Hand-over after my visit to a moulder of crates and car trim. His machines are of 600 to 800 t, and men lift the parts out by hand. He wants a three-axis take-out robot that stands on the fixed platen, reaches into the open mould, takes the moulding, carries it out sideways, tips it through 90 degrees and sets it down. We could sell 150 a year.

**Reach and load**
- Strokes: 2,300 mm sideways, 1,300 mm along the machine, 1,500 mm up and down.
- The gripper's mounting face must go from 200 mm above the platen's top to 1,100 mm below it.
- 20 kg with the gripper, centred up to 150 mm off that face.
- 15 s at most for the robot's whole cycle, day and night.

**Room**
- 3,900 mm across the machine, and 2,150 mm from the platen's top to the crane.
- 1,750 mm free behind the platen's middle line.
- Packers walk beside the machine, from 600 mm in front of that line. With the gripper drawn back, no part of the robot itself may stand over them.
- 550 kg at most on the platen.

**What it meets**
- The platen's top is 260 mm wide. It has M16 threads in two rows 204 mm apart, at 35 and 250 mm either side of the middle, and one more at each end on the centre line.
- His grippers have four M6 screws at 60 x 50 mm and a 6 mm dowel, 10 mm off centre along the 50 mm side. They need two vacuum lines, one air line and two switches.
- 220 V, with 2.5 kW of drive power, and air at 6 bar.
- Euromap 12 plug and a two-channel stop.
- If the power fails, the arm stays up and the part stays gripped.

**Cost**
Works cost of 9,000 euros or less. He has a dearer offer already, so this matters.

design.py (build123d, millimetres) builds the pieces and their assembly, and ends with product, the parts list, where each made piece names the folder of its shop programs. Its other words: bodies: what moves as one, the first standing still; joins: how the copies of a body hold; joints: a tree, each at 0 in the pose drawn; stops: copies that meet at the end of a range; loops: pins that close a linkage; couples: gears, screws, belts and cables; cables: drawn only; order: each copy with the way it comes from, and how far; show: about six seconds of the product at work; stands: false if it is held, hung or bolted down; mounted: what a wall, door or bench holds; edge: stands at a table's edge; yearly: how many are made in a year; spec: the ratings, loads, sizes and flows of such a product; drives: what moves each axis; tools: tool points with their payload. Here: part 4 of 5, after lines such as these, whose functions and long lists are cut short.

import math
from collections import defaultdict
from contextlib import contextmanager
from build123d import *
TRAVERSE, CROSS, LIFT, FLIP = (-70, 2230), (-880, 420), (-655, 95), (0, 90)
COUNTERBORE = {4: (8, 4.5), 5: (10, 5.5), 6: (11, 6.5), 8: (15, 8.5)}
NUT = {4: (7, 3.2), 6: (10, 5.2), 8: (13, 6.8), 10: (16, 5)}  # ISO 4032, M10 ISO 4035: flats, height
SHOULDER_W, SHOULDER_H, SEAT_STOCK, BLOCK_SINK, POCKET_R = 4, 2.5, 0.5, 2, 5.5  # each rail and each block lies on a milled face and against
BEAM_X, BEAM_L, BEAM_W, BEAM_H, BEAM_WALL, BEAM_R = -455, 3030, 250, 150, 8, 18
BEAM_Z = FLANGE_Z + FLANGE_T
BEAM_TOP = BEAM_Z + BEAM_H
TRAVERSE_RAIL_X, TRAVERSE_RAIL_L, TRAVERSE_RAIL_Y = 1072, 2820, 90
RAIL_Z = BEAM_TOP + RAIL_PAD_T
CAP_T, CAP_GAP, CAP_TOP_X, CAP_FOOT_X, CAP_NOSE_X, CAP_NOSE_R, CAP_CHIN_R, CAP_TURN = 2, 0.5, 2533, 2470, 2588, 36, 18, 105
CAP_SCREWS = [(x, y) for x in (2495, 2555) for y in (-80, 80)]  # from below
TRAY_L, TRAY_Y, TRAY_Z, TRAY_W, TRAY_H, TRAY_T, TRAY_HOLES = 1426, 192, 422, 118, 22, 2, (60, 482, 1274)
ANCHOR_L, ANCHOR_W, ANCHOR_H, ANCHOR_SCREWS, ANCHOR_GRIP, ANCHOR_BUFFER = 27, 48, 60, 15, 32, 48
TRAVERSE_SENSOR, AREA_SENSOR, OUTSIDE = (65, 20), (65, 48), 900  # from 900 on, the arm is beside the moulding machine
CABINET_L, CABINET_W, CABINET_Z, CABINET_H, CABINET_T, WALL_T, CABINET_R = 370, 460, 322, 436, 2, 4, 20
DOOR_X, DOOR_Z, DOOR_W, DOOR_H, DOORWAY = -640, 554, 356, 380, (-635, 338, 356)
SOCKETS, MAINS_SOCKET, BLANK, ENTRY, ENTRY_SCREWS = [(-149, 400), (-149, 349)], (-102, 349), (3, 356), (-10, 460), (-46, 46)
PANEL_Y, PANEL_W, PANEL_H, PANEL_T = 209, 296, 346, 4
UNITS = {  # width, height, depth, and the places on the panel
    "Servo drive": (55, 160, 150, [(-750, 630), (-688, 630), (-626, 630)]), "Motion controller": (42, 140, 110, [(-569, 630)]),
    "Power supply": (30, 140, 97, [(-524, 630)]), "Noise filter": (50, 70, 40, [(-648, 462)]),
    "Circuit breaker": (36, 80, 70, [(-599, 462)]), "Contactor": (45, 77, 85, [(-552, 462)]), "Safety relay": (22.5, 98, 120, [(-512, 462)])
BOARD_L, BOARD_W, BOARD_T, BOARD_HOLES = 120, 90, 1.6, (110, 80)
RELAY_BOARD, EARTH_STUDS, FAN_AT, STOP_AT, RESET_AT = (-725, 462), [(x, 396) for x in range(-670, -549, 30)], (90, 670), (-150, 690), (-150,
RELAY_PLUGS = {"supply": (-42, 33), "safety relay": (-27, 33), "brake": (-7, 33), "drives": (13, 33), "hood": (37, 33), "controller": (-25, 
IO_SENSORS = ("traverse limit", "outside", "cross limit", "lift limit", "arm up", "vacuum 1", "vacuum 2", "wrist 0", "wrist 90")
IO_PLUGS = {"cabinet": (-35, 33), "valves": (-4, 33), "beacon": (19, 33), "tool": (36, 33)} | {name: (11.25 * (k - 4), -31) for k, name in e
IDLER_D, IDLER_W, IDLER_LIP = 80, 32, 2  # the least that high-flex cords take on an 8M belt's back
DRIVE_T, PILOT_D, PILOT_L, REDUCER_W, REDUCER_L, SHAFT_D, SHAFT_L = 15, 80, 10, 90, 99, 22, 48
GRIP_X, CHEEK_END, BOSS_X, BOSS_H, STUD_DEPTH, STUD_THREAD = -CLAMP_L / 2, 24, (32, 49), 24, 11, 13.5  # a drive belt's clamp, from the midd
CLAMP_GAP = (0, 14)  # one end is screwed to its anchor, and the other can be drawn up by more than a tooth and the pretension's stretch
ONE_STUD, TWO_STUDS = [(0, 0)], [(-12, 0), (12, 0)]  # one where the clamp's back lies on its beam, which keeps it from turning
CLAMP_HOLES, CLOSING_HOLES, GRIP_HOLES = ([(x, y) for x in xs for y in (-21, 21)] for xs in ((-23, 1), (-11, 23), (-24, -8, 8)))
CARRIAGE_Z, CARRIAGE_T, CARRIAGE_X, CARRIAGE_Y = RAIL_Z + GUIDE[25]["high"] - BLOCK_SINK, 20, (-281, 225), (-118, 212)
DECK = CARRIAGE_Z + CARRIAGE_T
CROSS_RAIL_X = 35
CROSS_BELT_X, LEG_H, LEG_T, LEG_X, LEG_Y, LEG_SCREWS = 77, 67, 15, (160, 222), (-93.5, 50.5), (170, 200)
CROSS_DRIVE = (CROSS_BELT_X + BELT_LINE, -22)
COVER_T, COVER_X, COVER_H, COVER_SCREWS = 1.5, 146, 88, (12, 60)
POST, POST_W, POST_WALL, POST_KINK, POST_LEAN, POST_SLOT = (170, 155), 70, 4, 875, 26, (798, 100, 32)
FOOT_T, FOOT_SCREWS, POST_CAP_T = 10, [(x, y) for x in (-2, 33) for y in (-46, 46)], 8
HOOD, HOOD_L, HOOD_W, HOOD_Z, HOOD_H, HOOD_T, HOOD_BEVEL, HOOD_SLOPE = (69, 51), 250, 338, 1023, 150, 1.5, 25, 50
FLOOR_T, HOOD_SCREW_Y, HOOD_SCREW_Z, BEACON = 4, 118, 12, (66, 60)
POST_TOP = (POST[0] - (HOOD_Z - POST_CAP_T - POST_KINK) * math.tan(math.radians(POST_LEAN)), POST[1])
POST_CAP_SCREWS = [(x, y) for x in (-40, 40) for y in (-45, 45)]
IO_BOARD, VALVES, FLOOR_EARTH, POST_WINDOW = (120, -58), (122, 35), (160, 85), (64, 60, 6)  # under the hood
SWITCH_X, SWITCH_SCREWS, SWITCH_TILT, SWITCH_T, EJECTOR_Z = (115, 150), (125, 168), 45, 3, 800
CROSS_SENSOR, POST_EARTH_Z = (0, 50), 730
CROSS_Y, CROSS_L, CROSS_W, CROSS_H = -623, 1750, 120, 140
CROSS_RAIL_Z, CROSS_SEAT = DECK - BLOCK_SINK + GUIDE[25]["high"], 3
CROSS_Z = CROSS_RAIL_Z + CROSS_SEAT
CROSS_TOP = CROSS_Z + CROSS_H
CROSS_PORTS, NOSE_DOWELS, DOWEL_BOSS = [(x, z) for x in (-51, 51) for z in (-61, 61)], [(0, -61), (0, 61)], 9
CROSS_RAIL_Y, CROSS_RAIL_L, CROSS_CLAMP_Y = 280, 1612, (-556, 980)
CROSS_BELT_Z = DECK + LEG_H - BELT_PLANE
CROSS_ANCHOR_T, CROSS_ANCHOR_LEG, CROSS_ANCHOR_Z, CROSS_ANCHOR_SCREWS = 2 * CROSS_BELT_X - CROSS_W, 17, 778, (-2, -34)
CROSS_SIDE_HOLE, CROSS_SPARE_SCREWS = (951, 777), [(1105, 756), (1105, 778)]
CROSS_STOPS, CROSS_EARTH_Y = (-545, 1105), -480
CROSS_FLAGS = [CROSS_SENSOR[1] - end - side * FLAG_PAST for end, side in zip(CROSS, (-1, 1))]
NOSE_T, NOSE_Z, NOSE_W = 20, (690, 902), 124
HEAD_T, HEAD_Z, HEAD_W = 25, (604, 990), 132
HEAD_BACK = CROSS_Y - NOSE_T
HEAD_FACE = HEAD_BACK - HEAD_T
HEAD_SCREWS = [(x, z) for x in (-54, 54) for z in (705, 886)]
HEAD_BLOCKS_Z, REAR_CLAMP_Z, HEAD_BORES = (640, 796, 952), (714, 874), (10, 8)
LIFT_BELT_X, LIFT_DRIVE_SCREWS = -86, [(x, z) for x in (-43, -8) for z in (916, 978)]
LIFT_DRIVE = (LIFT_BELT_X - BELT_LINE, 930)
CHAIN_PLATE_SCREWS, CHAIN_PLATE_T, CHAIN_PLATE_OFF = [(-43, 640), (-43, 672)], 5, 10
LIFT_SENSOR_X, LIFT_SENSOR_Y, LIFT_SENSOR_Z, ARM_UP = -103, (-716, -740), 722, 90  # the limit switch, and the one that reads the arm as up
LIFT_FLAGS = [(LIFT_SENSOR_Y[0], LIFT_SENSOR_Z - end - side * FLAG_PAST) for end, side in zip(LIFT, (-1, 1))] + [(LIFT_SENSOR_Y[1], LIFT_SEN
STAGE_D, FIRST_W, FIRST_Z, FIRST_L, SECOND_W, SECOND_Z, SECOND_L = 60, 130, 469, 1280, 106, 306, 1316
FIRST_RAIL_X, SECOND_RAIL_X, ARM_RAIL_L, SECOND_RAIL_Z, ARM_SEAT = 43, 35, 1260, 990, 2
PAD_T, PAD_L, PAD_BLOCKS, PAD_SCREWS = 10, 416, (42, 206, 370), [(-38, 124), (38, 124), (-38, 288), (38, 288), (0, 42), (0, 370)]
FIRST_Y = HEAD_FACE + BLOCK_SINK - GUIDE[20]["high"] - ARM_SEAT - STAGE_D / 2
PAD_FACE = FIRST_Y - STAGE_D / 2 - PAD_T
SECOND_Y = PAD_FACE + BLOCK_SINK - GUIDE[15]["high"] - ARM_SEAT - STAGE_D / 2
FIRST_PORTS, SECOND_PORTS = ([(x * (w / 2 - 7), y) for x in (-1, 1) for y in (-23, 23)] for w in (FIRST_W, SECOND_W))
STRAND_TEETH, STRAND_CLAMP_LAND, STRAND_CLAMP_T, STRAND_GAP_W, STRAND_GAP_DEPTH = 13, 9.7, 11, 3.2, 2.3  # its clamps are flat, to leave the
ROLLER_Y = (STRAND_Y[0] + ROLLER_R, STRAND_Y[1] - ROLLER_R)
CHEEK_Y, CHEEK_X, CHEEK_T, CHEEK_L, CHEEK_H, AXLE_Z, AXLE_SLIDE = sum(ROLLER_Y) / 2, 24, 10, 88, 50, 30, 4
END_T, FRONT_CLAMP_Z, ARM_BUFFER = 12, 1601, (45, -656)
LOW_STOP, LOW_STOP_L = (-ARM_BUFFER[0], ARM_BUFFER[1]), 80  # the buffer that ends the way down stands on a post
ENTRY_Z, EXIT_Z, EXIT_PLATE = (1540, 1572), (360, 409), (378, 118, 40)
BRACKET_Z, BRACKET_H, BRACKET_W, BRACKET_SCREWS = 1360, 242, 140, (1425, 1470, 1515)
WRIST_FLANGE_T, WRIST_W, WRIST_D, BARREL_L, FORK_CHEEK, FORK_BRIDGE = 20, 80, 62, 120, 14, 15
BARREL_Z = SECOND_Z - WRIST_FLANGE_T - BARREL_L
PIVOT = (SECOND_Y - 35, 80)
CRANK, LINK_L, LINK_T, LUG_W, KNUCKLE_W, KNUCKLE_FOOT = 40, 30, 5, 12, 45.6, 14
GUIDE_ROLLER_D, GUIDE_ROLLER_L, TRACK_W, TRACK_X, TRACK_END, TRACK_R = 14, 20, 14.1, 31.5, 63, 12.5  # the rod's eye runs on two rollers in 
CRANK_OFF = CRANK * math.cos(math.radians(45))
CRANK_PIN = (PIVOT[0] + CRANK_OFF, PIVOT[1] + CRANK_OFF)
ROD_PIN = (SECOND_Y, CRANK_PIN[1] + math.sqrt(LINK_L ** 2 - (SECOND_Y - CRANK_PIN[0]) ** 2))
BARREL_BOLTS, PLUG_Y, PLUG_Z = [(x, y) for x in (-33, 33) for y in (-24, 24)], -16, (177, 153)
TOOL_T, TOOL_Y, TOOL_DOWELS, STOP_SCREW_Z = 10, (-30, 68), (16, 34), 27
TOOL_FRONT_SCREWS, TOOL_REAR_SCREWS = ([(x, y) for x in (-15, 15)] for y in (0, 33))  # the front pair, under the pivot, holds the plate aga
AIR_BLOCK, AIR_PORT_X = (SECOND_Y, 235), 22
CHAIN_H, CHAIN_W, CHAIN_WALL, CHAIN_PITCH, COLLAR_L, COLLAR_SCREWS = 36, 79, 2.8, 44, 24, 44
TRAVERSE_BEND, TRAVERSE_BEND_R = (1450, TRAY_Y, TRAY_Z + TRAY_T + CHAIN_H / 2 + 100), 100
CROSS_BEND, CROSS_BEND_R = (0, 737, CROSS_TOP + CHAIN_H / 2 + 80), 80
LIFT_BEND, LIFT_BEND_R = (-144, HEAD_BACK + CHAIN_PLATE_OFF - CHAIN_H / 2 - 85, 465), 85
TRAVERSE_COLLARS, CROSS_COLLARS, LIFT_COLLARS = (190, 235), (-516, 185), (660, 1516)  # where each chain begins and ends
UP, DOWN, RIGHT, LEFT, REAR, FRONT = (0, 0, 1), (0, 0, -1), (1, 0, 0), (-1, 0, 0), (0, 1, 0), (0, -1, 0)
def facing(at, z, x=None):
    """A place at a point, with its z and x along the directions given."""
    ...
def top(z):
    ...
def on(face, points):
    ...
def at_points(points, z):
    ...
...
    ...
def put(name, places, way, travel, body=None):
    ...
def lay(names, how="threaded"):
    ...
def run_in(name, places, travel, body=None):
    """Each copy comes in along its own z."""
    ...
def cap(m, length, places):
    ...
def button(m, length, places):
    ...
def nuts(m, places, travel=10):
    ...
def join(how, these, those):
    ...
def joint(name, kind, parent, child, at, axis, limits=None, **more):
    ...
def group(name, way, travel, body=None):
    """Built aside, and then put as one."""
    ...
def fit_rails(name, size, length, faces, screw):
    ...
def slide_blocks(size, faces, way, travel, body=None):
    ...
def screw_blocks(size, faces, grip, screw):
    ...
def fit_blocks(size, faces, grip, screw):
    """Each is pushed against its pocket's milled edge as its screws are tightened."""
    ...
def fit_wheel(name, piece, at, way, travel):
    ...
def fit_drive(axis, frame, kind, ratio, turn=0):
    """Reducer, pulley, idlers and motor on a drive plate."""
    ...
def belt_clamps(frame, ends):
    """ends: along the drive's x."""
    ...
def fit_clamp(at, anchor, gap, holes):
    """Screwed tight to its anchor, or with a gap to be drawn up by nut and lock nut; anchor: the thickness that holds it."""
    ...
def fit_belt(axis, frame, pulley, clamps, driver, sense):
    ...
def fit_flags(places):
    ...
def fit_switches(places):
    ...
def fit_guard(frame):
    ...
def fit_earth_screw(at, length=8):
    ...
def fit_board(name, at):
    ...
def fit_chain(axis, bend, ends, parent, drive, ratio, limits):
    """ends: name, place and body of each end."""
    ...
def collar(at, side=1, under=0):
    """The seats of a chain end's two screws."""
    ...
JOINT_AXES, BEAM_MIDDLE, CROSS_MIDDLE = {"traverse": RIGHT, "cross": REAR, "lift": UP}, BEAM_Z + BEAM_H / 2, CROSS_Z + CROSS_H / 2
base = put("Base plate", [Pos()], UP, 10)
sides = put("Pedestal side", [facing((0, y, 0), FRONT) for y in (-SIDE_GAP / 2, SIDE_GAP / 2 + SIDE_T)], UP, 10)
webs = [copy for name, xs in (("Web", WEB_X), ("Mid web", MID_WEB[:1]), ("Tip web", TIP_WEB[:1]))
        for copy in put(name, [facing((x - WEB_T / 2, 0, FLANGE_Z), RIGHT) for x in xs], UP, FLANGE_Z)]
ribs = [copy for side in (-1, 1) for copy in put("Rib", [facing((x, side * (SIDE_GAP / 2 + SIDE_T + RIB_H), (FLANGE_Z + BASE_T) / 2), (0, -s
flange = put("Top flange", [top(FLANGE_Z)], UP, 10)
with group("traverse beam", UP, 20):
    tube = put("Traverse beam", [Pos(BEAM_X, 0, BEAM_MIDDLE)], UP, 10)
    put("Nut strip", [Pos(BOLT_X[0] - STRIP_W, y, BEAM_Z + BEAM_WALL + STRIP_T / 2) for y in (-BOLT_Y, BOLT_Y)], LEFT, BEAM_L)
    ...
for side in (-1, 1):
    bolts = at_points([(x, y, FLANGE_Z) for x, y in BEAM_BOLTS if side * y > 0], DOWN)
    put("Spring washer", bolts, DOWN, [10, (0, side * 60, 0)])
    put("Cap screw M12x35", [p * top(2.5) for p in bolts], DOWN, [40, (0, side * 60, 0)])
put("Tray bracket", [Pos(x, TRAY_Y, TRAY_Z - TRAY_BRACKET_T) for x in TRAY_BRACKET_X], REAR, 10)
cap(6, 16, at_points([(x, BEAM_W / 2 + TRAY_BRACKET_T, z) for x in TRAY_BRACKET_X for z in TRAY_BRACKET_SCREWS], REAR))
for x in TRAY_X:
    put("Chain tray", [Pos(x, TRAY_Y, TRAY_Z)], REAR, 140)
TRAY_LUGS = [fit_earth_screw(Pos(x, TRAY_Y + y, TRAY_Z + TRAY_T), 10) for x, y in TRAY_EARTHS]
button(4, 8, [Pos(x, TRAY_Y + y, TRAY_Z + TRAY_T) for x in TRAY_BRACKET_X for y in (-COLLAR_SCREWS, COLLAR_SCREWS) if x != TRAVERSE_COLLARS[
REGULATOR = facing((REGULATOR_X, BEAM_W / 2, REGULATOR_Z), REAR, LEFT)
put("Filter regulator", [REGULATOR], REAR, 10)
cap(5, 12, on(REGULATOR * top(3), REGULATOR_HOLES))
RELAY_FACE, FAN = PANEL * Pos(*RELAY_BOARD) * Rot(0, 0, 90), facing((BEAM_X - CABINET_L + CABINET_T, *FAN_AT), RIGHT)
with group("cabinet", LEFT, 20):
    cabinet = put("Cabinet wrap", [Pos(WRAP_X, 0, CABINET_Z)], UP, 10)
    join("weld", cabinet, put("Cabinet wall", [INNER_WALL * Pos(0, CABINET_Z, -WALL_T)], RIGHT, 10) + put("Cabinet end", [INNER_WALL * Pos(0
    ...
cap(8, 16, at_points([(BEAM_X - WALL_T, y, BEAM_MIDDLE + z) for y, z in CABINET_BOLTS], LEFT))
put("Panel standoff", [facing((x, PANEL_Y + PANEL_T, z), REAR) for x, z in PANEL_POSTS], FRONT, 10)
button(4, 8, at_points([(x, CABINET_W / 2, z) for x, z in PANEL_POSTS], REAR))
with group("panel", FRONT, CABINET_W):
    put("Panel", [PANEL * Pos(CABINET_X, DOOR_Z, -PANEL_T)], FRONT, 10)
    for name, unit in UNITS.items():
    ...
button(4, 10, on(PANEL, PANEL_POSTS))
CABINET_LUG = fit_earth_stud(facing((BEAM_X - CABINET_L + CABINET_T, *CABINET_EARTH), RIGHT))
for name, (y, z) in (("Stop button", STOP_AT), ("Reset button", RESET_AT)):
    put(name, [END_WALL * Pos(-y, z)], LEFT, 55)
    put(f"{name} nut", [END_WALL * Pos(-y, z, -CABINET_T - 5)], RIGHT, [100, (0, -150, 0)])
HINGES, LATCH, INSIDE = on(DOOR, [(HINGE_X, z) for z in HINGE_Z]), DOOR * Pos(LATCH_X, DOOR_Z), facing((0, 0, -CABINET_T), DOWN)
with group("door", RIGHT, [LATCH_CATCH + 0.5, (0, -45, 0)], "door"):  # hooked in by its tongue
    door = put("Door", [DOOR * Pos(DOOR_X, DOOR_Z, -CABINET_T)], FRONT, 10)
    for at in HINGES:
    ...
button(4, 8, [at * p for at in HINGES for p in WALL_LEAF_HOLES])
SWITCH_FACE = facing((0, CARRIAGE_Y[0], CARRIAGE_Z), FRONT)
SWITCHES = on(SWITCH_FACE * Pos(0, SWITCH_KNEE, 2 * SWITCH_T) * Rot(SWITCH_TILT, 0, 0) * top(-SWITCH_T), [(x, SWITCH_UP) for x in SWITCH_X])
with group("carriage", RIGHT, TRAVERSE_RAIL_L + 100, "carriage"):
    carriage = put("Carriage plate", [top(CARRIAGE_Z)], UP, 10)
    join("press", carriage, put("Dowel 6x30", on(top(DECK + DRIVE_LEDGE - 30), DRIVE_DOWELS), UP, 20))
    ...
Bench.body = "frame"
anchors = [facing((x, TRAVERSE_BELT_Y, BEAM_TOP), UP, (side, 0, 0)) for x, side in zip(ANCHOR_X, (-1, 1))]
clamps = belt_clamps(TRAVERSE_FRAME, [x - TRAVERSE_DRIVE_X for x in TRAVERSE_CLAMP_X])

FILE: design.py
for name, anchor, clamp, gap in zip(("near anchor", "far anchor"), anchors, clamps, CLAMP_GAP):
    with group(name, UP, 10):
        put("Traverse anchor", [anchor], UP, 10)
        fit_clamp(clamp, ANCHOR_L, gap, ONE_STUD)
cap(8, 40, [p for at in anchors for p in on(at * top(ANCHOR_GRIP), [(0, -ANCHOR_SCREWS), (0, ANCHOR_SCREWS)])])
fit_belt("traverse", TRAVERSE_FRAME, traverse_pulley, clamps, "carriage", 1)
run_in("Traverse buffer", [at * facing((-ANCHOR_L / 2, 0, ANCHOR_BUFFER), LEFT) for at in anchors], 12)
Bench.body = "carriage"
fit_guard(TRAVERSE_FRAME)
Bench.body = "frame"
CAP_TOP = BEAM_TOP + CAP_GAP + CAP_T
with group("end cap", RIGHT, 120):
    wrap = put("Cap wrap", [facing((CAP_NOSE_X, 0, CAP_TOP), DOWN)], UP, 10)
    for side in (-1, 1):
        join("weld", wrap, put("Cap cheek", [facing((CAP_NOSE_X, side * CAP_INNER_W / 2 + (side > 0) * CAP_T, CAP_TOP), FRONT)], (0, side, 0), 10))
button(5, 10, at_points([(*p, BEAM_Z - CAP_T) for p in CAP_SCREWS], DOWN))

# ---------------------------------------------------------------- crosswise beam
with group("crosswise beam", FRONT, CROSS_L, "beam"):
    put("Cross beam", [facing((0, CROSS_Y + CROSS_L, CROSS_MIDDLE), FRONT)], UP, 10)
    fit_rails("Cross rail", 25, CROSS_RAIL_L, [facing((x, CROSS_RAIL_Y, CROSS_RAIL_Z), DOWN, REAR) for x in (-CROSS_RAIL_X, CROSS_RAIL_X)], 25)
    fit_flags([facing((0, y, CROSS_Z), DOWN, REAR) for y in CROSS_FLAGS])
    CROSS_LUG = fit_earth_screw(facing((CROSS_PORTS[0][0], CROSS_EARTH_Y, CROSS_TOP), UP, REAR))
    nose = facing((0, CROSS_Y, CROSS_MIDDLE), FRONT)
    with group("nose", FRONT, NOSE_DOWEL_OUT + 5):
        join("press", put("Nose plate", [nose], FRONT, 10), put("Dowel 10x50", on(nose * top(-NOSE_DOWEL_OUT), NOSE_DOWELS), FRONT, NOSE_DOWEL_L))
    cap(8, 30, on(nose * top(NOSE_T - COUNTERBORE[8][1]), CROSS_PORTS))
Bench.body = "beam"
tail = facing((0, CROSS_Y + CROSS_L, CROSS_MIDDLE), REAR)
put("Cross lid", [tail], REAR, 10)
cap(8, 16, on(tail * top(2), CROSS_PORTS))
stops = [facing((0, y, CROSS_RAIL_Z), (0, -side, 0), (side, 0, 0)) for y, side in zip(CROSS_STOPS, (-1, 1))]
put("Cross stop", stops, DOWN, 10)
cap(6, 35, [at * facing((x, COUNTERBORE[6][1] - STOP_H, z), FRONT) for at in stops for x, z in STOP_HOLES])
run_in("Cross buffer", [at * Pos(0, STOP_BUFFER, STOP_T / 2) for at in stops], 12)
for name, y, side, dowel in zip(("front anchor", "rear anchor"), CROSS_ANCHOR_Y, (-1, 1), CROSS_DOWELS):
    with group(name, RIGHT, 10):
        anchor = put("Cross anchor", [facing((CROSS_W / 2 + CROSS_ANCHOR_T / 2, y, CROSS_BELT_Z), (side, 0, 0), (0, side, 0))], RIGHT, 10)
        join("press", anchor, put("Dowel 8x40", [facing((CROSS_W / 2 - CROSS_WALLS[0], *dowel), RIGHT)], LEFT, 40))
cap(8, 45, at_points([(CROSS_W / 2 + CROSS_ANCHOR_T, y + side * a, CROSS_ANCHOR_Z) for y, side in zip(CROSS_ANCHOR_Y, (-1, 1)) for a in CROSS_ANCHOR_SCREWS], RIGHT))
cap(6, 10, at_points([(CROSS_W / 2, *p) for p in CROSS_SPARE_SCREWS], RIGHT))
clamps = belt_clamps(CROSS_FRAME, [y - CROSS_DRIVE[1] for y in CROSS_CLAMP_Y])
for clamp, gap in zip(clamps, CLAMP_GAP):
    fit_clamp(clamp, CROSS_ANCHOR_LEG, gap, ONE_STUD)
fit_belt("cross", CROSS_FRAME, cross_pulley, clamps, "carriage", -1)

# ---------------------------------------------------------------- arm, built on the bench with its head plate
FIRST_BACK, SECOND_BACK, FIRST_TOP = FIRST_Y + STAGE_D / 2, SECOND_Y + STAGE_D / 2, FIRST_Z + FIRST_L


def close_grips(name, at, grips):
    clamp = put(name, [at], normal(at, -1), 10)
    cap(4, 12, [at * grip * facing((*p, COUNTERBORE[4][1]), DOWN) for grip in grips for p in CLOSING_HOLES])
    return clamp


def grip_screws(at, grips, wall):
    return [at * grip * facing((*p, -wall), DOWN) for grip in grips for p in CLAMP_HOLES]


def fit_roller_head(name, z, up):
    """An end plate of the first stage, with two rollers between its cheeks; z is the stage's end."""
    way, outside, axle = (0, 0, up), z + up * END_T, z + up * (END_T + AXLE_Z)
    cheeks = [facing((x, CHEEK_Y, outside), (up, 0, 0)) for x in (-CHEEK_X, CHEEK_X)]
    jacks = [at_points([(x, y, outside + up * CHEEK_H) for y in ROLLER_Y], way) for x in (-CHEEK_X, CHEEK_X)]
    collars = [at_points([(side * (IDLER_W / 2 - IDLER_LIP), y, axle) for y in ROLLER_Y], (side, 0, 0)) for side in (-1, 1)]
    with group(name, way, 30):  # stacked on the axles, from one cheek to the other
        put("Roller cheek", cheeks[:1], RIGHT, 10)
        put("Roller axle", [facing((0, y, axle), RIGHT, UP) for y in ROLLER_Y], RIGHT, 15)
        cap(5, 25, jacks[0])
        put("Roller collar", collars[0], RIGHT, AXLE_L)
        for k, y in enumerate(ROLLER_Y):
            fit_wheel(f"{name} roller {k + 1}", "Roller", facing((-IDLER_W / 2, y, axle), RIGHT), RIGHT, AXLE_L)
        put("Roller collar", collars[1], RIGHT, 20)
        put("Roller cheek", cheeks[1:], RIGHT, 15)
        cap(5, 25, jacks[1])
        put("Stage end", [Pos(0, FIRST_Y, min(z, outside))], (0, 0, -up), 10)
        cap(5, 20, at_points([(*p, z) for p in CHEEK_SCREWS], (0, 0, -up)))
        run_in("Arm buffer", [facing((*ARM_BUFFER, z), (0, 0, -up))], 12)
        if up > 0:
            run_in("Buffer post", [facing((*LOW_STOP, z), DOWN)], 12)
            run_in("Arm buffer", [facing((*LOW_STOP, z - LOW_STOP_L), DOWN)], 12)
    cap(6, 25, at_points([(x, FIRST_Y + y, outside) for x, y in FIRST_PORTS], way))


HEAD_CLAMP, STRAND_CLAMP = facing((0, HEAD_FACE, HEAD_CLAMP_Z), FRONT, UP), facing((0, SECOND_BACK, FRONT_CLAMP_Z), REAR, UP)
with group("arm", FRONT, 300, "first stage"):
    put("First stage", [Pos(0, FIRST_Y, FIRST_Z)], UP, 10)
    fit_rails("First rail", 20, ARM_RAIL_L, [facing((x, FIRST_BACK + ARM_SEAT, FIRST_Z + FIRST_L / 2), REAR, UP) for x in (-FIRST_RAIL_X, FIRST_RAIL_X)], 20)
    fit_flags([facing((-FIRST_W / 2, y, z), LEFT, UP) for y, z in LIFT_FLAGS])
    pad = facing((0, PAD_FACE + PAD_T, FIRST_Z), FRONT)
    with group("block pad", FRONT, 10):
        put("Block pad", [pad], FRONT, 10)
        fit_blocks(15, [facing((x, SECOND_BACK + ARM_SEAT, FIRST_Z + z), REAR, UP) for x, z in PAD_BLOCKS_AT], PAD_T - BLOCK_SINK - COUNTERBORE[4][1], 8)
    cap(6, 10, on(pad * top(PAD_T - COUNTERBORE[6][1]), PAD_SCREWS))
    head_blocks = [facing((x, FIRST_BACK + ARM_SEAT, z), REAR, UP) for x, z in HEAD_BLOCKS]
    slide_blocks(20, head_blocks, UP, FIRST_L, body="beam")
    fit_roller_head("upper", FIRST_TOP, 1)
    fit_roller_head("lower", FIRST_Z, -1)
    put("Strand cap", [HEAD_CLAMP * grip * top(STRAND_CLAMP_T) for grip in GRIPS], REAR, 30, "beam")
    put("Strand cap", [STRAND_CLAMP * top(STRAND_CLAMP_T)], FRONT, 30, "second stage")
    doubling_belt = lay(place("Doubling belt", [facing((0, 0, 0), RIGHT)]))
    Bench.body = "beam"
    rear_clamp = close_grips("Head clamp", HEAD_CLAMP, GRIPS)
    put("Head plate", [facing((0, HEAD_FACE, HEAD_Z[0]), REAR, LEFT)], REAR, 10)
    screw_blocks(20, head_blocks, HEAD_T - BLOCK_SINK - HEAD_BORES[1], 20)
    cap(5, 25, grip_screws(HEAD_CLAMP, GRIPS, HEAD_T - HEAD_BORES[1]))
    Bench.body = "second stage"
    front_clamp = close_grips("Strand clamp", STRAND_CLAMP, [Pos()])
    with group("second stage", UP, FIRST_L + 260):
        put("Second stage", [Pos(0, SECOND_Y, SECOND_Z)], UP, 10)
        fit_rails("Second rail", 15, ARM_RAIL_L, [facing((x, SECOND_BACK + ARM_SEAT, SECOND_RAIL_Z), REAR, UP) for x in (-SECOND_RAIL_X, SECOND_RAIL_X)], 20)
    run_in("Cap screw M5x16", grip_screws(STRAND_CLAMP, [Pos()], SECOND_WALLS[2]), STAGE_D + 16)
Bench.body = "beam"
cap(8, 35, at_points([(x, CROSS_Y, z) for x, z in HEAD_SCREWS], REAR))
with group("lift drive", LEFT, 200):
    lift_pulley = fit_drive("lift", LIFT_FRAME, "Lift", 15)
cap(8, 30, at_points([(x, HEAD_BACK + DRIVE_T, z) for x, z in LIFT_DRIVE_SCREWS], REAR))
Bench.body = "first stage"
LIFT_CLAMP_Z = (FIRST_Z + BOSS_X[1] + CLAMP_GAP[1], FIRST_TOP - BOSS_X[1] - CLAMP_GAP[0])
clamps = belt_clamps(LIFT_FRAME, [z - LIFT_DRIVE[1] for z in LIFT_CLAMP_Z])
for clamp, gap in zip(clamps, CLAMP_GAP[::-1]):
    fit_clamp(clamp, END_T, gap, TWO_STUDS)
fit_belt("lift", LIFT_FRAME, lift_pulley, clamps, "beam", -1)
Bench.body = "beam"
fit_guard(LIFT_FRAME)
put("Plate spacer", at_points([(x, HEAD_BACK, z) for x, z in CHAIN_PLATE_SCREWS], REAR), REAR, 10)
LIFT_SENSORS = [facing((LIFT_SENSOR_X, y, LIFT_SENSOR_Z), RIGHT, UP) for y in LIFT_SENSOR_Y]
with group("chain plate", LEFT, 120):
    put("Chain plate", [facing(CHAIN_PLATE_AT, FRONT)], REAR, 10)
    fit_switches(LIFT_SENSORS)
cap(6, 30, at_points([(x, CHAIN_PLATE_AT[1], z) for x, z in CHAIN_PLATE_SCREWS], REAR))

# ---------------------------------------------------------------- wrist
Bench.body = "second stage"
BARREL, PIVOT_FRAME, TOOL_Z = Pos(0, SECOND_Y, BARREL_Z), facing((0, *PIVOT), RIGHT), PIVOT[1] - KNUCKLE_FOOT - TOOL_T
AIR_FACE, LINK_ANGLE = facing((WRIST_W / 2, *AIR_BLOCK), RIGHT), math.degrees(math.atan2(ROD_PIN[1] - CRANK_PIN[1], ROD_PIN[0] - CRANK_PIN[0]))
FITTINGS = [AIR_FACE * facing((x, AIR_TOP, AIR_PORT_X), REAR) for x in AIR_PORTS]
with group("wrist", DOWN, 20):
    fork = put("Wrist fork", [Pos(0, *PIVOT)], UP, 10)
    join("press", fork, run_in("Pivot bush", [facing((side * (WRIST_W / 2 - FORK_CHEEK), *PIVOT), (-side, 0, 0)) for side in (-1, 1)], 12))
    run_in("Set screw M4x4", [facing((WRIST_W / 2, SECOND_Y + PLUG_Y, PLUG_Z[1]), RIGHT)], 6)
    with group("linkage", DOWN, 120, "wrist"):  # pinned together on the bench, and slid up the fork's tracks
        knuckle = put("Knuckle", [PIVOT_FRAME], UP, 10)
        join("press", knuckle, put("Wrapped bush", [facing((-LUG_W / 2, *CRANK_PIN), RIGHT)], RIGHT, 35))
        join("press", knuckle, put("Dowel 5x16", [Pos(0, PIVOT[0] + y, TOOL_Z + 2) for y in TOOL_DOWELS], DOWN, 10))
        with group("rod eye", UP, 30, "piston"):
            eye = put("Eye bolt", [facing((0, *ROD_PIN), RIGHT)], DOWN, 10)
            join("press", eye, put("Wrapped bush", [facing((-LUG_W / 2, *ROD_PIN), RIGHT)], RIGHT, 15))
            put("Nut M10", [Pos(0, SECOND_Y, ROD_END - NUT[10][1])], UP, 30)
        put("Link pin", [facing((0, *CRANK_PIN), RIGHT)], RIGHT, 40, "link")
        put("Guide pin", [facing((0.5 - TRACK_X, *ROD_PIN), RIGHT)], RIGHT, 45, "piston")
        middle = [(a + b) / 2 for a, b in zip(CRANK_PIN, ROD_PIN)]
        run_in("Link", [facing((side * (LUG_W / 2 + 0.05), *middle), (side, 0, 0), REAR) * Rot(0, 0, side * LINK_ANGLE) for side in (-1, 1)], 30, "link")
        lay(place("E-clip", [facing((side * (E_CLIP_X + 0.02), *CRANK_PIN), (side, 0, 0)) for side in (-1, 1)], "link"), "opened")
        run_in("Guide roller", [facing((side * E_CLIP_X, *ROD_PIN), (side, 0, 0)) for side in (-1, 1)], GUIDE_ROLLER_L + 2, "piston")
    put("Pivot pin", [PIVOT_FRAME], RIGHT, WRIST_W + 5, "wrist")
    run_in("Set screw M5x8", [facing((0, PIVOT[0], PIVOT[1] - PIVOT_FLAT - 8), DOWN)], 12, "wrist")
    cylinder = fit(place("Wrist cylinder", [BARREL]) + place("Wrist piston", [BARREL], "piston"), UP, 25)  # spun onto the eye bolt
    put("Wrist flange", [BARREL * top(BARREL_L)], UP, 10)
    cap(6, 150, on(BARREL * top(BARREL_L + WRIST_FLANGE_T - COUNTERBORE[6][1]), BARREL_BOLTS))
    faces = [Pos(0, *PIVOT) * p for p in FORK_TAPS[13]]
    put("Nut M6", faces, FRONT, 30)
    stop_screws = run_in("Stop screw", [p * top(FORK_FRONT + KNUCKLE_FOOT - 4) for p in faces], 30)
    put("Tool socket", [BARREL * TOOL_SOCKET], REAR, 10)
    cap(4, 25, on(BARREL * TOOL_SOCKET * top(TOOL_SOCKET_T), TOOL_SOCKET_HOLES))
    Bench.body = "wrist"
    tool_plate = put("Tool plate", [Pos(0, PIVOT[0], TOOL_Z)], DOWN, 30)
    for length, screws in ((12, TOOL_FRONT_SCREWS), (16, TOOL_REAR_SCREWS)):
        cap(5, length, at_points([(x, PIVOT[0] + y, TOOL_Z + COUNTERBORE[5][1]) for x, y in screws], DOWN))
cap(6, 30, at_points([(x, SECOND_Y + y, SECOND_Z - WRIST_FLANGE_T + COUNTERBORE[6][1]) for x, y in SECOND_PORTS], DOWN))
with group("air block", RIGHT, 10):
    put("Air block", [AIR_FACE], RIGHT, 10)
    run_in("Push-in fitting", FITTINGS + on(AIR_FACE * top(AIR_L), [(x, 0) for x in AIR_PORTS]), 8)
cap(5, 45, on(AIR_FACE * top(AIR_L), AIR_SCREWS))
run_in("Flow control", [BARREL * p for p in BARREL_PORTS], 8)
join("clamp", cylinder[:1], run_in("Reed switch", [BARREL * p for p in REED_AT], 8))
exit_face = facing((SECOND_W / 2, SECOND_Y, EXIT_PLATE[0]), RIGHT)
run_in("Grommet", at_points([(SECOND_W / 2, SECOND_Y, z) for z in EXIT_Z], RIGHT), 10)
put("Exit plate", [exit_face], RIGHT, 10)
button(4, 6, on(exit_face * top(2), EXIT_SCREWS))
put("Stage lid", [Pos(0, SECOND_Y, SECOND_Z + SECOND_L)], UP, 10)
button(6, 12, on(Pos(0, SECOND_Y, SECOND_Z + SECOND_L + 2), SECOND_PORTS))
run_in("Grommet", at_points([(-SECOND_W / 2, SECOND_Y, z) for z in ENTRY_Z], LEFT), 10)
bracket = facing((-SECOND_W / 2, BRACKET_BACK, BRACKET_Z), FRONT)
put("Chain bracket", [bracket], LEFT, 10)
button(4, 8, at_points([(-SECOND_W / 2 - 3, SECOND_Y, z) for z in BRACKET_SCREWS], LEFT))
ends = [facing((LIFT_BEND[0], LIFT_BEND[1] + side * LIFT_BEND_R, z), REAR, DOWN) for side, z in zip((1, -1), LIFT_COLLARS)]
fit_chain("lift", facing(LIFT_BEND, REAR, DOWN), [("Lift chain head end", ends[0], "beam"), ("Lift chain arm end", ends[1], "second stage")], "second stage", "telescope", -1, LIFT)
put("Chain cover", [bracket * top(CHAIN_H)], FRONT, 10)
cap(4, 45, collar(ends[1], -1, 2))
nuts(4, collar(ends[1], 1, 3))
Bench.body = "beam"
cap(4, 40, collar(ends[0], -1))

# ---------------------------------------------------------------- post, hood and the carriage's fittings
Bench.body = "carriage"
EJECTOR, FLOOR = facing((POST[0] + POST_W / 2, POST[1], EJECTOR_Z), RIGHT), top(HOOD_Z + FLOOR_T)
IO_FACE, VALVE_FACE, ROOF = FLOOR * Pos(*IO_BOARD), FLOOR * Pos(*VALVES), top(HOOD_Z + HOOD_H)
with group("post", UP, 10):
    foot = put("Post foot", [Pos(*POST, DECK)], UP, 10)
    post = put("Post", [Pos(*POST, DECK + FOOT_T)], UP, 10)
    neck = put("Post neck", [Pos(*POST, POST_KINK) * Rot(0, -POST_LEAN, 0)], UP, 20)
    join("weld", post, foot + neck)
    join("weld", neck, put("Post cap", [Pos(*POST_TOP, HOOD_Z - POST_CAP_T)], UP, 10))
cap(6, 20, on(Pos(*POST, DECK + FOOT_T), FOOT_SCREWS))
POST_LUG = fit_earth_screw(facing((POST[0], POST[1] + POST_W / 2, POST_EARTH_Z), REAR, DOWN), 6)
put("Edge trim", [facing((POST[0], POST[1] - POST_W / 2, POST_SLOT[0]), FRONT, UP)], FRONT, 10)
put("Ejector", [EJECTOR], RIGHT, 10)
cap(4, 35, on(EJECTOR * top(31), EJECTOR_HOLES))
put("Drive cover", [facing((LEG_X[1], sum(LEG_Y) / 2, DECK + 1), RIGHT)], RIGHT, 90)
button(4, 8, at_points([(LEG_X[1] + COVER_T, y, DECK + z) for y in LEG_Y for z in COVER_SCREWS], RIGHT))
with group("vacuum switches", FRONT, 10):
    put("Switch bracket", [SWITCH_FACE], FRONT, 10)
    run_in("Vacuum switch", SWITCHES, 25)
    button(3, 8, [at * facing((*p, -SWITCH_T), DOWN) for at in SWITCHES for p in SWITCH_HOLES])
button(4, 10, on(SWITCH_FACE * top(SWITCH_T), [(x, CARRIAGE_T / 2) for x in SWITCH_SCREWS]))
put("Hood floor", [Pos(*HOOD, HOOD_Z)], UP, 10)
button(6, 12, on(FLOOR * Pos(*POST_TOP), POST_CAP_SCREWS))
put("Window trim", [FLOOR * Pos(*POST_TOP)], UP, 20)
FLOOR_LUG = fit_earth_screw(FLOOR * Pos(*FLOOR_EARTH), 6)
put("Valve block", [VALVE_FACE], UP, 10)
cap(4, 30, on(VALVE_FACE * top(VALVE_BASE_H), VALVE_HOLES))
fit_board("IO board", IO_FACE)
ends = [Pos(x, TRAY_Y, TRAVERSE_BEND[2] + side * TRAVERSE_BEND_R) for side, x in zip((-1, 1), TRAVERSE_COLLARS)]
fit_chain("traverse", Pos(*TRAVERSE_BEND), [("Traverse chain tray end", ends[0], "frame"), ("Traverse chain carriage end", ends[1], "carriage")], "frame", "traverse", 0.5, TRAVERSE)
cap(4, 45, collar(ends[1], -1))
Bench.body = "frame"
cap(4, 45, collar(ends[0]))
ends = [facing((0, y, CROSS_BEND[2] + side * CROSS_BEND_R), UP, REAR) for side, y in zip((-1, 1), CROSS_COLLARS)]
fit_chain("cross", facing(CROSS_BEND, UP, REAR), [("Cross chain beam end", ends[0], "beam"), ("Cross chain hood end", ends[1], "carriage")], "beam", "cross", -0.5, CROSS)
Bench.body = "beam"
cap(4, 45, collar(ends[0]))
Bench.body = "carriage"
cap(4, 40, collar(ends[1]))
with group("hood", UP, HOOD_H):
    put("Hood", [ROOF * Pos(*HOOD, -HOOD_T)], UP, 10)
    put("Beacon seal", [ROOF * Pos(*BEACON)], UP, 10)
    fit(place("Beacon base", [ROOF * Pos(*BEACON)]) + place("Beacon lens", [ROOF * Pos(*BEACON)]), UP, 10)
    button(4, 16, [ROOF * Pos(*BEACON) * facing((*p, -HOOD_T), DOWN) for p in BEACON_HOLES])
seats = [facing((HOOD[0] + side * HOOD_L / 2, HOOD[1] + y, HOOD_Z + HOOD_SCREW_Z), (side, 0, 0)) for side in (-1, 1) for y in (-HOOD_SCREW_Y, HOOD_SCREW_Y)]
run_in("Earth washer", seats, 10)
button(4, 8, [at * top(LOCK_T) for at in seats])

# ================================================================ axes
joint("traverse", "slide", "frame", "carriage", (0, 0, RAIL_Z), RIGHT, TRAVERSE)
joint("cross", "slide", "carriage", "beam", (0, 50, CROSS_RAIL_Z), REAR, CROSS)
joint("lift", "slide", "beam", "first stage", (0, FIRST_BACK, HEAD_BLOCKS_Z[1]), UP, LIFT)
joint("telescope", "slide", "first stage", "second stage", (0, SECOND_BACK, FIRST_Z + PAD_BLOCKS[1]), UP, LIFT)
joint("wrist", "hinge", "second stage", "wrist", (0, *PIVOT), LEFT, FLIP)
joint("link", "hinge", "wrist", "link", (0, *CRANK_PIN), RIGHT, (-5, 95))
joint("piston", "slide", "second stage", "piston", (0, SECOND_Y, BARREL_Z), DOWN, (0, 2 * CRANK_OFF))
DOOR_AXIS = (HINGES[0] * KNUCKLE_AT).position
DOOR_SWING = round(180 + math.degrees(math.asin((3 - DOOR_AXIS.Y - BEAM_W / 2) / (DOOR_AXIS.X - DOOR_X + DOOR_W / 2))), 1)  # until its edge lies on the beam
joint("door", "hinge", "frame", "door", DOOR_AXIS, UP, (0, DOOR_SWING), after={"latch": 90}, holds_by=tongue + cabinet)
joint("latch", "hinge", "door", "latch", LATCH.position, FRONT, (0, 90), holds_by=latch[::-1])
COUPLES.append({"follows": "telescope", "drive": "lift", "ratio": 1, "between": front_clamp + rear_clamp, "belt": doubling_belt[0]})

# ================================================================ cables and tubes where covers hide them
# Supplies: 220 V 12 A from the mains socket, by breaker (16 A) and filter to the 24 V 5 A supply, and by the contactor (18 A) to three servo drives.
#   The drives' control supply comes from the filter, ahead of the contactor, so their monitors, encoders and bus stay alive while it is open.
# Servo drives 1, 2, 3 feed the traverse (750 W, 4.7 A, peak 14 A), crosswise (the same) and lift motor (1 kW, 6 A, peak 18 A) by 4 x 1 mm2, and read
#   their absolute encoders by a screened cable each. The lift's cable has two more cores for its 24 V 0.5 A brake, switched by the relay board;
#   the brake holds 6 N m, and arm and payload ask 1.8.
# Two stop channels run through the cabinet's button, the pendant's, and the moulding machine's stop and gate contacts to the safety relay, which finds
#   a short between them. It closes only when the reset button is let go, and only if the contactor's mirror contact and the drives' monitors are closed.
# Its two prompt contacts in series feed the rail SAFE: without it the drives brake into their resistors, and the wrist's and the gripper's coils are dead.
#   0.5 s later one delayed contact drops the contactor and the drives' first torque-off channel, the other the rail HELD: the second channel and the brake.
#   Without mains the drives short their motors' windings. The 24 V stays on, and the vacuum valves are open without current.
# Two more contacts of each stop button go straight to the moulding machine, so that its own gate never stops it through the robot.
# The relay board gives the moulding machine its Euromap 12 contacts, and the controller reads the machine's. "Mould area free" is a pair of its own,
#   closed by relays that the arm-up and the outside switch work directly; without one of them the relay for "mould may close" has no supply.
# Each axis has a limit switch with a flag at either end, wired to its drive past the processors.
# The fan (24 V, 0.1 A) hangs on the supply. Earth goes to the panel, and from lugs of their own to drives, cabinet, door, traverse beam and both trays,
#   and through the chains to post, hood floor and crosswise beam; the hood lies on serrated washers, and each motor's earth is in its cable.
# One cable of ten cores takes 24 V, SAFE, the bus and the five travel switches to the IO board in the hood. Its outputs switch six valve coils and the
#   beacon (24 V, 0.1 A each); its inputs read the air's pressure switch, two vacuum switches, the wrist's two reed switches and two at the tool socket.
# Air at 0.6 MPa goes from the filter regulator by a check valve to the valves, and from them to the wrist cylinder, to two ejectors and to the gripper's
#   port. Without current the wrist's valve shuts both of the cylinder's lines, and the gripper's stays as it is.
CABLES, BLACK, ORANGE, GREEN = [], "black rubber", "#f0481c plastic", "green plastic"


def route(d, finish, *way):
    """A cable through corners (x, y, z) or (x, y, z, radius), each on the body that was named last."""
    corners = []
    for item in way:
        if isinstance(item, str):
            body = item
        else:
            item = tuple(item)
            corners.append((body, Vector(item[:3]), item[3] if len(item) > 3 else 3.4 * d))
    legs = [(b[1] - a[1]).normalized() for a, b in zip(corners, corners[1:])]
    points = [(corners[0][0], corners[0][1], legs[0])]
    for (body, at, radius), a, b in zip(corners[1:], legs, legs[1:]):
        reach = radius * math.tan(math.radians(a.get_angle(b)) / 2)
        points += [(body, at - a * reach, a), (body, at + b * reach, b)]
    points.append((corners[-1][0], corners[-1][1], legs[-1]))
    points = points[:1] + [b for a, b in zip(points, points[1:]) if (b[1] - a[1]).length > 1]
    CABLES.append({"d": d, "finish": finish, "through": [[body, [round(v, 2) for v in at], [round(v, 4) for v in along]] for body, at, along in points]})


def out_of(at, length):
    """From a plug's mouth, along its z."""
    return [at.position, (at * top(length)).position]


def terminal(name, dz, dx=0, k=0):
    x, z = UNITS[name][3][k]
    return x + dx, PANEL_Y - UNITS[name][2], z + dz


def jumper(d, a, b, y, finish=BLACK):
    route(d, finish, "frame", a, (a[0], y, a[2]), (b[0], y, b[2]), b)


def socket_lead(d, socket, b, x, finish=BLACK):
    route(d, finish, "frame", (BEAM_X - 14, *socket), (x, *socket), (b[0], 20, b[2]), b)


def board_plug(face, at):
    return face * Pos(*at, BOARD_LIFT + BOARD_T + 6)


def in_post(a, b, z):
    """From the post's kink up its neck to a height."""
    x, kink = POST[0] + a, POST_KINK + a * math.tan(math.radians(POST_LEAN / 2))
    return [(x, POST[1] + b, kink), (x - (z - kink) * math.tan(math.radians(POST_LEAN)), POST[1] + b, z)]


def to_io_board(name):
    return out_of(board_plug(IO_FACE, IO_PLUGS[name]), HOOD_CABLE_Z - HOOD_Z - 20)[::-1]


def valve_port(k, y):
    return out_of(VALVE_FACE * Pos(VALVE_X[k], y, VALVE_H), 40)


def traverse_chain(lane, layer=0):
    (x, y, z), r = TRAVERSE_BEND, TRAVERSE_BEND_R + layer
    return ["traverse chain", *[(x + r, y + lane, z + side * r, r) for side in (-1, 1)], "carriage", (222, y + lane, z + r)]


def cross_chain(lane, layer=0, end=None):
    (_, y, z), r = CROSS_BEND, CROSS_BEND_R + layer
    return [(lane, 70, HOOD_CABLE_Z), (lane, 70, z + r), "cross chain", *[(lane, y + r, z + side * r, r) for side in (1, -1)], "beam", (lane, end or -578 - lane / 2, z - r)]


def down_the_arm(lane, across, z_in, z_out):
    x, y, z = LIFT_BEND[0] + lane, *LIFT_BEND[1:]
    return [(-92, -580 - lane / 3, 884), (x, -585, 800), (x, y + LIFT_BEND_R, 765), "lift chain", *[(x, y + side * LIFT_BEND_R, z - LIFT_BEND_R, LIFT_BEND_R) for side in (1, -1)],
            "second stage", (x, y - LIFT_BEND_R, z_in), (lane / 2, SECOND_Y + across, z_in), (lane / 2, SECOND_Y + across, z_out)]


def through_entry(x, lane, layer=0):
    y, z = ENTRY[0] + lane, ENTRY[1]
    return [(x, y, z), (-375 - lane, y, z), (-375 - lane, TRAY_Y + lane - layer, TRAVERSE_BEND[2] - TRAVERSE_BEND_R - layer), *traverse_chain(lane - layer, layer)]


def from_cabinet(start, lane, layer=0):
    return ["frame", start, (start[0], ENTRY[0] + lane, start[2]), *through_entry(start[0], lane, layer)]


def into_post(a, b):
    return POST[0] + a, POST[1] + b, TRAVERSE_BEND[2] + TRAVERSE_BEND_R


def under_carriage(x, b, name):
    """A switch's lead, from under the plate up the post."""
    y = POST[1] + b
    return [(x, y, UNDER_Z), (POST[0] - 17, y, UNDER_Z), *in_post(-17, b, HOOD_CABLE_Z), *to_io_board(name)]


HOOD_CABLE_Z, UNDER_Z, LAYER = 1112, CARRIAGE_Z - 7, 8
relay_plugs = {name: tuple(board_plug(RELAY_FACE, at).position) for name, at in RELAY_PLUGS.items()}
socket_lead(8, MAINS_SOCKET, terminal("Circuit breaker", -28), -540)
jumper(7, terminal("Circuit breaker", 28), terminal("Noise filter", 24), 110)
jumper(7, terminal("Noise filter", -24), terminal("Contactor", -26), 95)
jumper(4, terminal("Noise filter", 0), terminal("Power supply", -55), 75)
for k in range(3):
    jumper(7, terminal("Contactor", 26, 10 * k - 10), terminal("Servo drive", 60 - 14 * k, -12, k), 26)
    jumper(4, terminal("Noise filter", -12) if k == 2 else terminal("Servo drive", 12, 0, k + 1), terminal("Servo drive", 12, 0, k), 32)
    jumper(4, terminal("Motion controller", 50 - 14 * k), terminal("Servo drive", 60 - 14 * k, 12, k), 42)
    jumper(3, PANEL_LUGS[1] if k == 0 else terminal("Servo drive", -20, 0, k - 1), terminal("Servo drive", -20, 0, k), 46, GREEN)
    jumper(4, terminal("Safety relay", 12) if k == 2 else terminal("Servo drive", -2, 0, k + 1), terminal("Servo drive", -2, 0, k), 38)
    jumper(4, relay_plugs["drives"] if k == 0 else terminal("Servo drive", -66, 0, k - 1), terminal("Servo drive", -66, 0, k), 40)
jumper(4, terminal("Power supply", 55), terminal("Motion controller", 60), 80)
jumper(4, terminal("Power supply", -35), relay_plugs["supply"], 72)
jumper(4, terminal("Power supply", -20), terminal("Safety relay", 40), 66)
jumper(6, terminal("Motion controller", -55, -8), relay_plugs["controller"], 36)
jumper(4, terminal("Safety relay", 30), terminal("Contactor", 0), 70)
jumper(4, terminal("Safety relay", 0), relay_plugs["safety relay"], 60)
jumper(3, terminal("Servo drive", -56, 0, 2), relay_plugs["brake"], 46)
socket_lead(6, SOCKETS[0], relay_plugs["Euromap 12"], -660)
socket_lead(6, SOCKETS[0], terminal("Motion controller", -42, 8), -545)
socket_lead(7, SOCKETS[1], terminal("Motion controller", -55, 8), -560)
for socket, dz in zip(SOCKETS, (-28, -40)):
    socket_lead(4, socket, terminal("Safety relay", dz), -500)
route(4, BLACK, "frame", *[(x, *socket) for x, socket in ((BEAM_X - 14, SOCKETS[0]), (-490, SOCKETS[0]), (-490, SOCKETS[1]), (BEAM_X - 14, SOCKETS[1]))])
socket_lead(3, MAINS_SOCKET, PANEL_LUGS[0], -590, GREEN)
route(3, GREEN, "frame", PANEL_LUGS[2], (PANEL_LUGS[2][0], 150, PANEL_LUGS[2][2]), (-770, 150, 385), (-785, *CABINET_LUG[1:]), CABINET_LUG)
route(3, GREEN, "frame", PANEL_LUGS[3], (PANEL_LUGS[3][0], 20, 380), (-640, -80, 380), (DOOR_LUG[0], -150, DOOR_LUG[2]), "door", DOOR_LUG)
stop, reset = ((BEAM_X - CABINET_L + 47, *at) for at in (STOP_AT, RESET_AT))
for start, dz in ((stop, -10), (reset, -19)):
    end = terminal("Safety relay", dz)
    route(4, BLACK, "frame", start, (-750, *start[1:]), (end[0], 0, end[2]), end)
route(4, BLACK, "frame", stop, (-740, *STOP_AT), (-530, *SOCKETS[1]), (BEAM_X - 14, *SOCKETS[1]))
route(3, BLACK, "frame", (BEAM_X - CABINET_L + 14, FAN_AT[0] - 40, FAN_AT[1]), (BEAM_X - CABINET_L + 14, 26, FAN_AT[1]), (-524, 26, 660), terminal("Power supply", 30))

for plug, d, dx in zip(PLUGS, (7.5, 6), (-12, 12)):
    lanes = (28.5, -20.5, 11.5) if d > 7 else (20, -28.5, 3.5)
    starts = [terminal("Servo drive", -45, dx, k) for k in range(3)]
    end, before = out_of(TRAVERSE_FRAME * Rot(0, 0, 180) * Pos(*plug), 30)
    route(d, BLACK, *from_cabinet(starts[0], lanes[0]), (end.X, 244, TRAVERSE_BEND[2] + TRAVERSE_BEND_R), (end.X, 244, 860), (end.X, before.Y, 860), before, end)
    end, x = (CROSS_FRAME * Pos(*plug)).position, POST[0] - dx / 2
    route(d, BLACK, *from_cabinet(starts[1], lanes[1]), into_post(-dx / 2, -8), (x, POST[1] - 8, 778), (x, 76, 778), (end.X, 44, 850), (end.X, end.Y, 850), end)
    end, before = out_of(LIFT_FRAME * Pos(*plug), 50)
    route(d, BLACK, *from_cabinet(starts[2], lanes[2]), into_post(-dx, 18), *in_post(-dx, 18, HOOD_CABLE_Z), *cross_chain(-24.5 + dx / 3), (end.X, -590, end.Z), end)
x, y, z = relay_plugs["hood"]
route(7, BLACK, "frame", (x, y, z), (x, y - 80, z), *through_entry(x, -4.5), into_post(0, 18), *in_post(0, 18, HOOD_CABLE_Z), *to_io_board("cabinet"))
inlet = out_of(VALVE_FACE * facing((0, 26, VALVE_BASE_H / 2), REAR), 40)
route(8, ORANGE, "frame", *out_of(REGULATOR * REGULATOR_OUTLET, 45), (-303, TRAY_Y - 12.5, TRAVERSE_BEND[2] - TRAVERSE_BEND_R), *traverse_chain(-12.5), into_post(-14, 4),
      *in_post(-14, 4, 1100), (inlet[1].X, inlet[1].Y, 1110), *inlet[::-1])

for k, side in enumerate((-1, 1)):
    a, front = 6 * side, 90 - 12 * k
    air_in, vacuum, sensing = ((EJECTOR * Pos(*p)).position for p in EJECTOR_PORTS[k::2])
    route(6, ORANGE, "carriage", *valve_port(1 + k, 18), *in_post(-a, -20, 1130)[::-1], (POST[0] - a, POST[1] - 20, 833), (POST[0] - a, front, 833), (air_in.X, front, air_in.Z), air_in)
    end, before = out_of(FITTINGS[k] * top(FITTING_H), 45)
    route(6, ORANGE, "carriage", vacuum, (vacuum.X, front, vacuum.Z, 18.5), (POST[0] - a, front, 816, 18.5), (POST[0] - a, POST[1] - 8, 816), *in_post(-a, -8, HOOD_CABLE_Z),
          *cross_chain(20 + 7 * k), *down_the_arm(16 + 8 * k, 4.5 * side, ENTRY_Z[1] + 3, EXIT_Z[1] + 3), (84, SECOND_Y + 4.5 * side, EXIT_Z[1] + 3), before, end)
    end, before = out_of(SWITCHES[1 - k] * facing((0, 0, -SWITCH_PORT), DOWN), 26)
    x = LEG_X[1] + 6 + 6.5 * k
    route(6, ORANGE, "carriage", sensing, (x, 85, sensing.Z + 4), (x, 15, 728), (x, -122 - 6 * k, 730), before, end)
    end, before = out_of(BARREL * BARREL_PORTS[k] * facing(THROTTLE_OUTLET, FRONT), 46 + 8 * k)
    route(6, BLACK, "carriage", *valve_port(0, 4 + 14 * k), *cross_chain(5 + 7 * k), *down_the_arm(8 * k, 5 * side, ENTRY_Z[0] + 4, EXIT_Z[0] + 4),
          (before.X, SECOND_Y + 5 * side, EXIT_Z[0] + 4), before, end)
    end, before = out_of(BARREL * REED_AT[k] * top(2), 22)
    route(3, BLACK, "carriage", *to_io_board(f"wrist {FLIP[k]}")[::-1], *cross_chain(-11.5 + 3.5 * k), *down_the_arm(-16 + 6 * k, 2 * side, ENTRY_Z[0] - 5, EXIT_Z[0] - 5),
          (68, SECOND_Y + 2 * side, EXIT_Z[0] - 5), (68, before.Y + 6, 335), (before.X, before.Y, 300), before, end)
    end, before = out_of(SWITCHES[k] * facing((0, -SWITCH_W / 2, 10), FRONT), 32)
    route(3, BLACK, "carriage", end, before, (104 + 8 * k, -130, UNDER_Z), *under_carriage(104 + 8 * k, -10 - 4 * k, f"vacuum {k + 1}"))
    (x, y), name = (TRAVERSE_SENSOR, AREA_SENSOR)[k], IO_SENSORS[k]
    route(3, BLACK, "carriage", (x + 15, y, UNDER_Z), (98 - 5 * k, y, UNDER_Z), *under_carriage(98 - 5 * k, -18 - 4 * k, name))
    x, z = LIFT_SENSOR_X + 14, LIFT_SENSOR_Z + 15
    route(3, BLACK, "carriage", *to_io_board(IO_SENSORS[3 + k])[::-1], *cross_chain(-15, LAYER * k), (-100, -570, 878), (-100, -600, 775 + 5 * k), (-100, -695, 775 + 5 * k),
          (x, LIFT_SENSOR_Y[k], 765), (x, LIFT_SENSOR_Y[k], z))
end, before = out_of(FITTINGS[2] * top(FITTING_H), 45)
route(6, ORANGE, "carriage", *valve_port(3, 18), *cross_chain(-2.5), *down_the_arm(-24, 0, ENTRY_Z[1] - 4, EXIT_Z[1] - 4), (82, SECOND_Y, EXIT_Z[1] - 4), before, end)
end, before = out_of(BARREL * TOOL_SOCKET * facing((-3, 9, TOOL_SOCKET_T / 2), REAR), 110)
route(4, BLACK, "carriage", *to_io_board("tool")[::-1], *cross_chain(5, LAYER), *down_the_arm(-5.5, 0, ENTRY_Z[0] - 0.5, EXIT_Z[0] - 0.5), (74, SECOND_Y, EXIT_Z[0] - 0.5),
      (74, before.Y + 4, 325), before, end)
x, y = CROSS_SENSOR
route(3, BLACK, "carriage", (x + 9, y, DECK + 5), (75, y, DECK + 5), (120, 85, DECK + 5), (POST[0], 85, 764), (POST[0], POST[1] - 25, 764), *in_post(0, -25, HOOD_CABLE_Z), *to_io_board("cross limit"))
route(3, BLACK, "carriage", (*BEACON, HOOD_Z + HOOD_H + BEACON_SEAL), (*BEACON, HOOD_CABLE_Z), *to_io_board("beacon"))
route(6, BLACK, "carriage", *out_of(VALVE_FACE * Pos(VALVE_X[1], -16, VALVE_H), 36), *to_io_board("valves"))

# earth, 2.5 mm2: from lug to lug along the traverse beam, and through the chains
start, y, z = PANEL_LUGS[4], ENTRY[0] + 34.5, ENTRY[1]
route(3, GREEN, "frame", start, (start[0], y, start[2]), (start[0], y, z), (-420, y, z), (-420, 160, z), (BEAM_LUG[0], 160, BEAM_LUG[2]), BEAM_LUG)
(x, y, z), far, outer = TRAY_LUGS[0], TRAY_LUGS[1][0], TRAY_LUGS[0][1] + 7
route(3, GREEN, "frame", BEAM_LUG, (BEAM_LUG[0], y, BEAM_LUG[2]), (x, y, z + 30), TRAY_LUGS[0])
route(3, GREEN, "frame", TRAY_LUGS[0], (x, y, z + 16), (x + 40, outer, z + 16), (far - 40, outer, z + 16), (far, y, z + 16), TRAY_LUGS[1])
x, y, z = POST_LUG
route(3, GREEN, *from_cabinet(PANEL_LUGS[4], -34.5, -LAYER), (x, CARRIAGE_Y[1] + 12, UNDER_Z - 20), (x, CARRIAGE_Y[1] + 12, z), POST_LUG)
route(3, GREEN, "carriage", POST_LUG, (x, CARRIAGE_Y[1] + 18, z), (x + 18, CARRIAGE_Y[1] + 18, UNDER_Z - 8), (x + 18, POST[1], UNDER_Z - 8), *in_post(18, 0, 1090), (*FLOOR_LUG[:2], 1080), FLOOR_LUG)
x, y, z = CROSS_LUG
route(3, GREEN, "carriage", FLOOR_LUG, (*FLOOR_LUG[:2], HOOD_CABLE_Z + 12), *cross_chain(-28, LAYER, -534), (x - 12, -534, z + 24), (x, y, z + 24), CROSS_LUG)


def copies(name, piece):
    return [at * piece for at in PLACES[name]]


if __name__ == "__main__":
    assembly = Compound(children=[
        *copies("Base plate", make_base_plate()),  # Base plate
        *copies("Pedestal side", make_pedestal_side()),  # Pedestal side
        *copies("Web", make_web()),  # Web
        *copies("Mid web", make_mid_web()),  # Mid web
        *copies("Tip web", make_tip_web()),  # Tip web
        *copies("Rib", make_rib()),  # Rib
        *copies("Top flange", make_top_flange()),  # Top flange
        *copies("Traverse beam", make_traverse_beam()),  # Traverse beam
        *copies("Beam end plate", make_beam_end_plate()),  # Beam end plate
        *copies("Rail pad", make_rail_pad()),  # Rail pad
        *copies("Cam strip", make_cam_strip()),  # Cam strip
        *copies("Traverse rail", make_rail(25, TRAVERSE_RAIL_L)),  # Traverse rail
        *copies("Home switch", make_home_switch()),  # Home switch
        *copies("Nut strip", make_nut_strip()),  # Nut strip
        *copies("Spring washer", make_spring_washer()),  # Spring washer
        *copies("Tray bracket", make_tray_bracket()),  # Tray bracket
        *copies("Chain tray", make_chain_tray()),  # Chain tray
        *copies("Filter regulator", make_regulator()),  # Filter regulator
        *copies("Cabinet wrap", make_cabinet_wrap()),  # Cabinet wrap
        *copies("Cabinet wall", make_cabinet_wall()),  # Cabinet wall
        *copies("Cabinet end", make_cabinet_end()),  # Cabinet end
        *copies("Cabinet roof", make_cabinet_roof()),  # Cabinet roof
        *copies("Signal socket", make_socket(30)),  # Signal socket
        *copies("Signal socket nut", make_socket_nut(30)),  # Signal socket nut
        *copies("Mains socket", make_socket(20)),  # Mains socket
        *copies("Mains socket nut", make_socket_nut(20)),  # Mains socket nut
        *copies("Cable entry", make_cable_entry()),  # Cable entry
        *copies("Fan", make_fan()),  # Fan
        *copies("Nut M4", make_nut(4)),  # Nut M4
        *copies("Panel standoff", make_panel_standoff()),  # Panel standoff
        *copies("Panel", make_panel()),  # Panel
        *copies("Servo drive", make_unit("Servo drive")),  # Servo drive
        *copies("Motion controller", make_unit("Motion controller")),  # Motion controller
        *copies("Power supply", make_unit("Power supply")),  # Power supply
        *copies("Noise filter", make_unit("Noise filter")),  # Noise filter
        *copies("Circuit breaker", make_unit("Circuit breaker")),  # Circuit breaker
        *copies("Contactor", make_unit("Contactor")),  # Contactor
        *copies("Safety relay", make_unit("Safety relay")),  # Safety relay
        *copies("Earth washer", make_earth_washer()),  # Earth washer
        *copies("Earth lug", make_earth_lug()),  # Earth lug
        *copies("Board standoff", make_standoff(3, 5.5, BOARD_LIFT, 6)),  # Board standoff
        *copies("Relay board", make_relay_board()),  # Relay board
        *copies("Stop button", make_stop_button()),  # Stop button
        *copies("Stop button nut", make_socket_nut(22)),  # Stop button nut
        *copies("Reset button", make_reset_button()),  # Reset button
        *copies("Reset button nut", make_socket_nut(22)),  # Reset button nut
        *copies("Door", make_door()),  # Door
        *copies("Hinge door leaf", make_door_leaf()),  # Hinge door leaf
        *copies("Hinge wall leaf", make_wall_leaf()),  # Hinge wall leaf
        *copies("Latch case", make_latch_case()),  # Latch case

        *copies("Latch spindle", make_latch_spindle()),  # Latch spindle
        *copies("Latch nut", make_socket_nut(22)),  # Latch nut
        *copies("Latch tongue", make_latch_tongue()),  # Latch tongue
        *copies("Carriage plate", make_carriage_plate()),  # Carriage plate
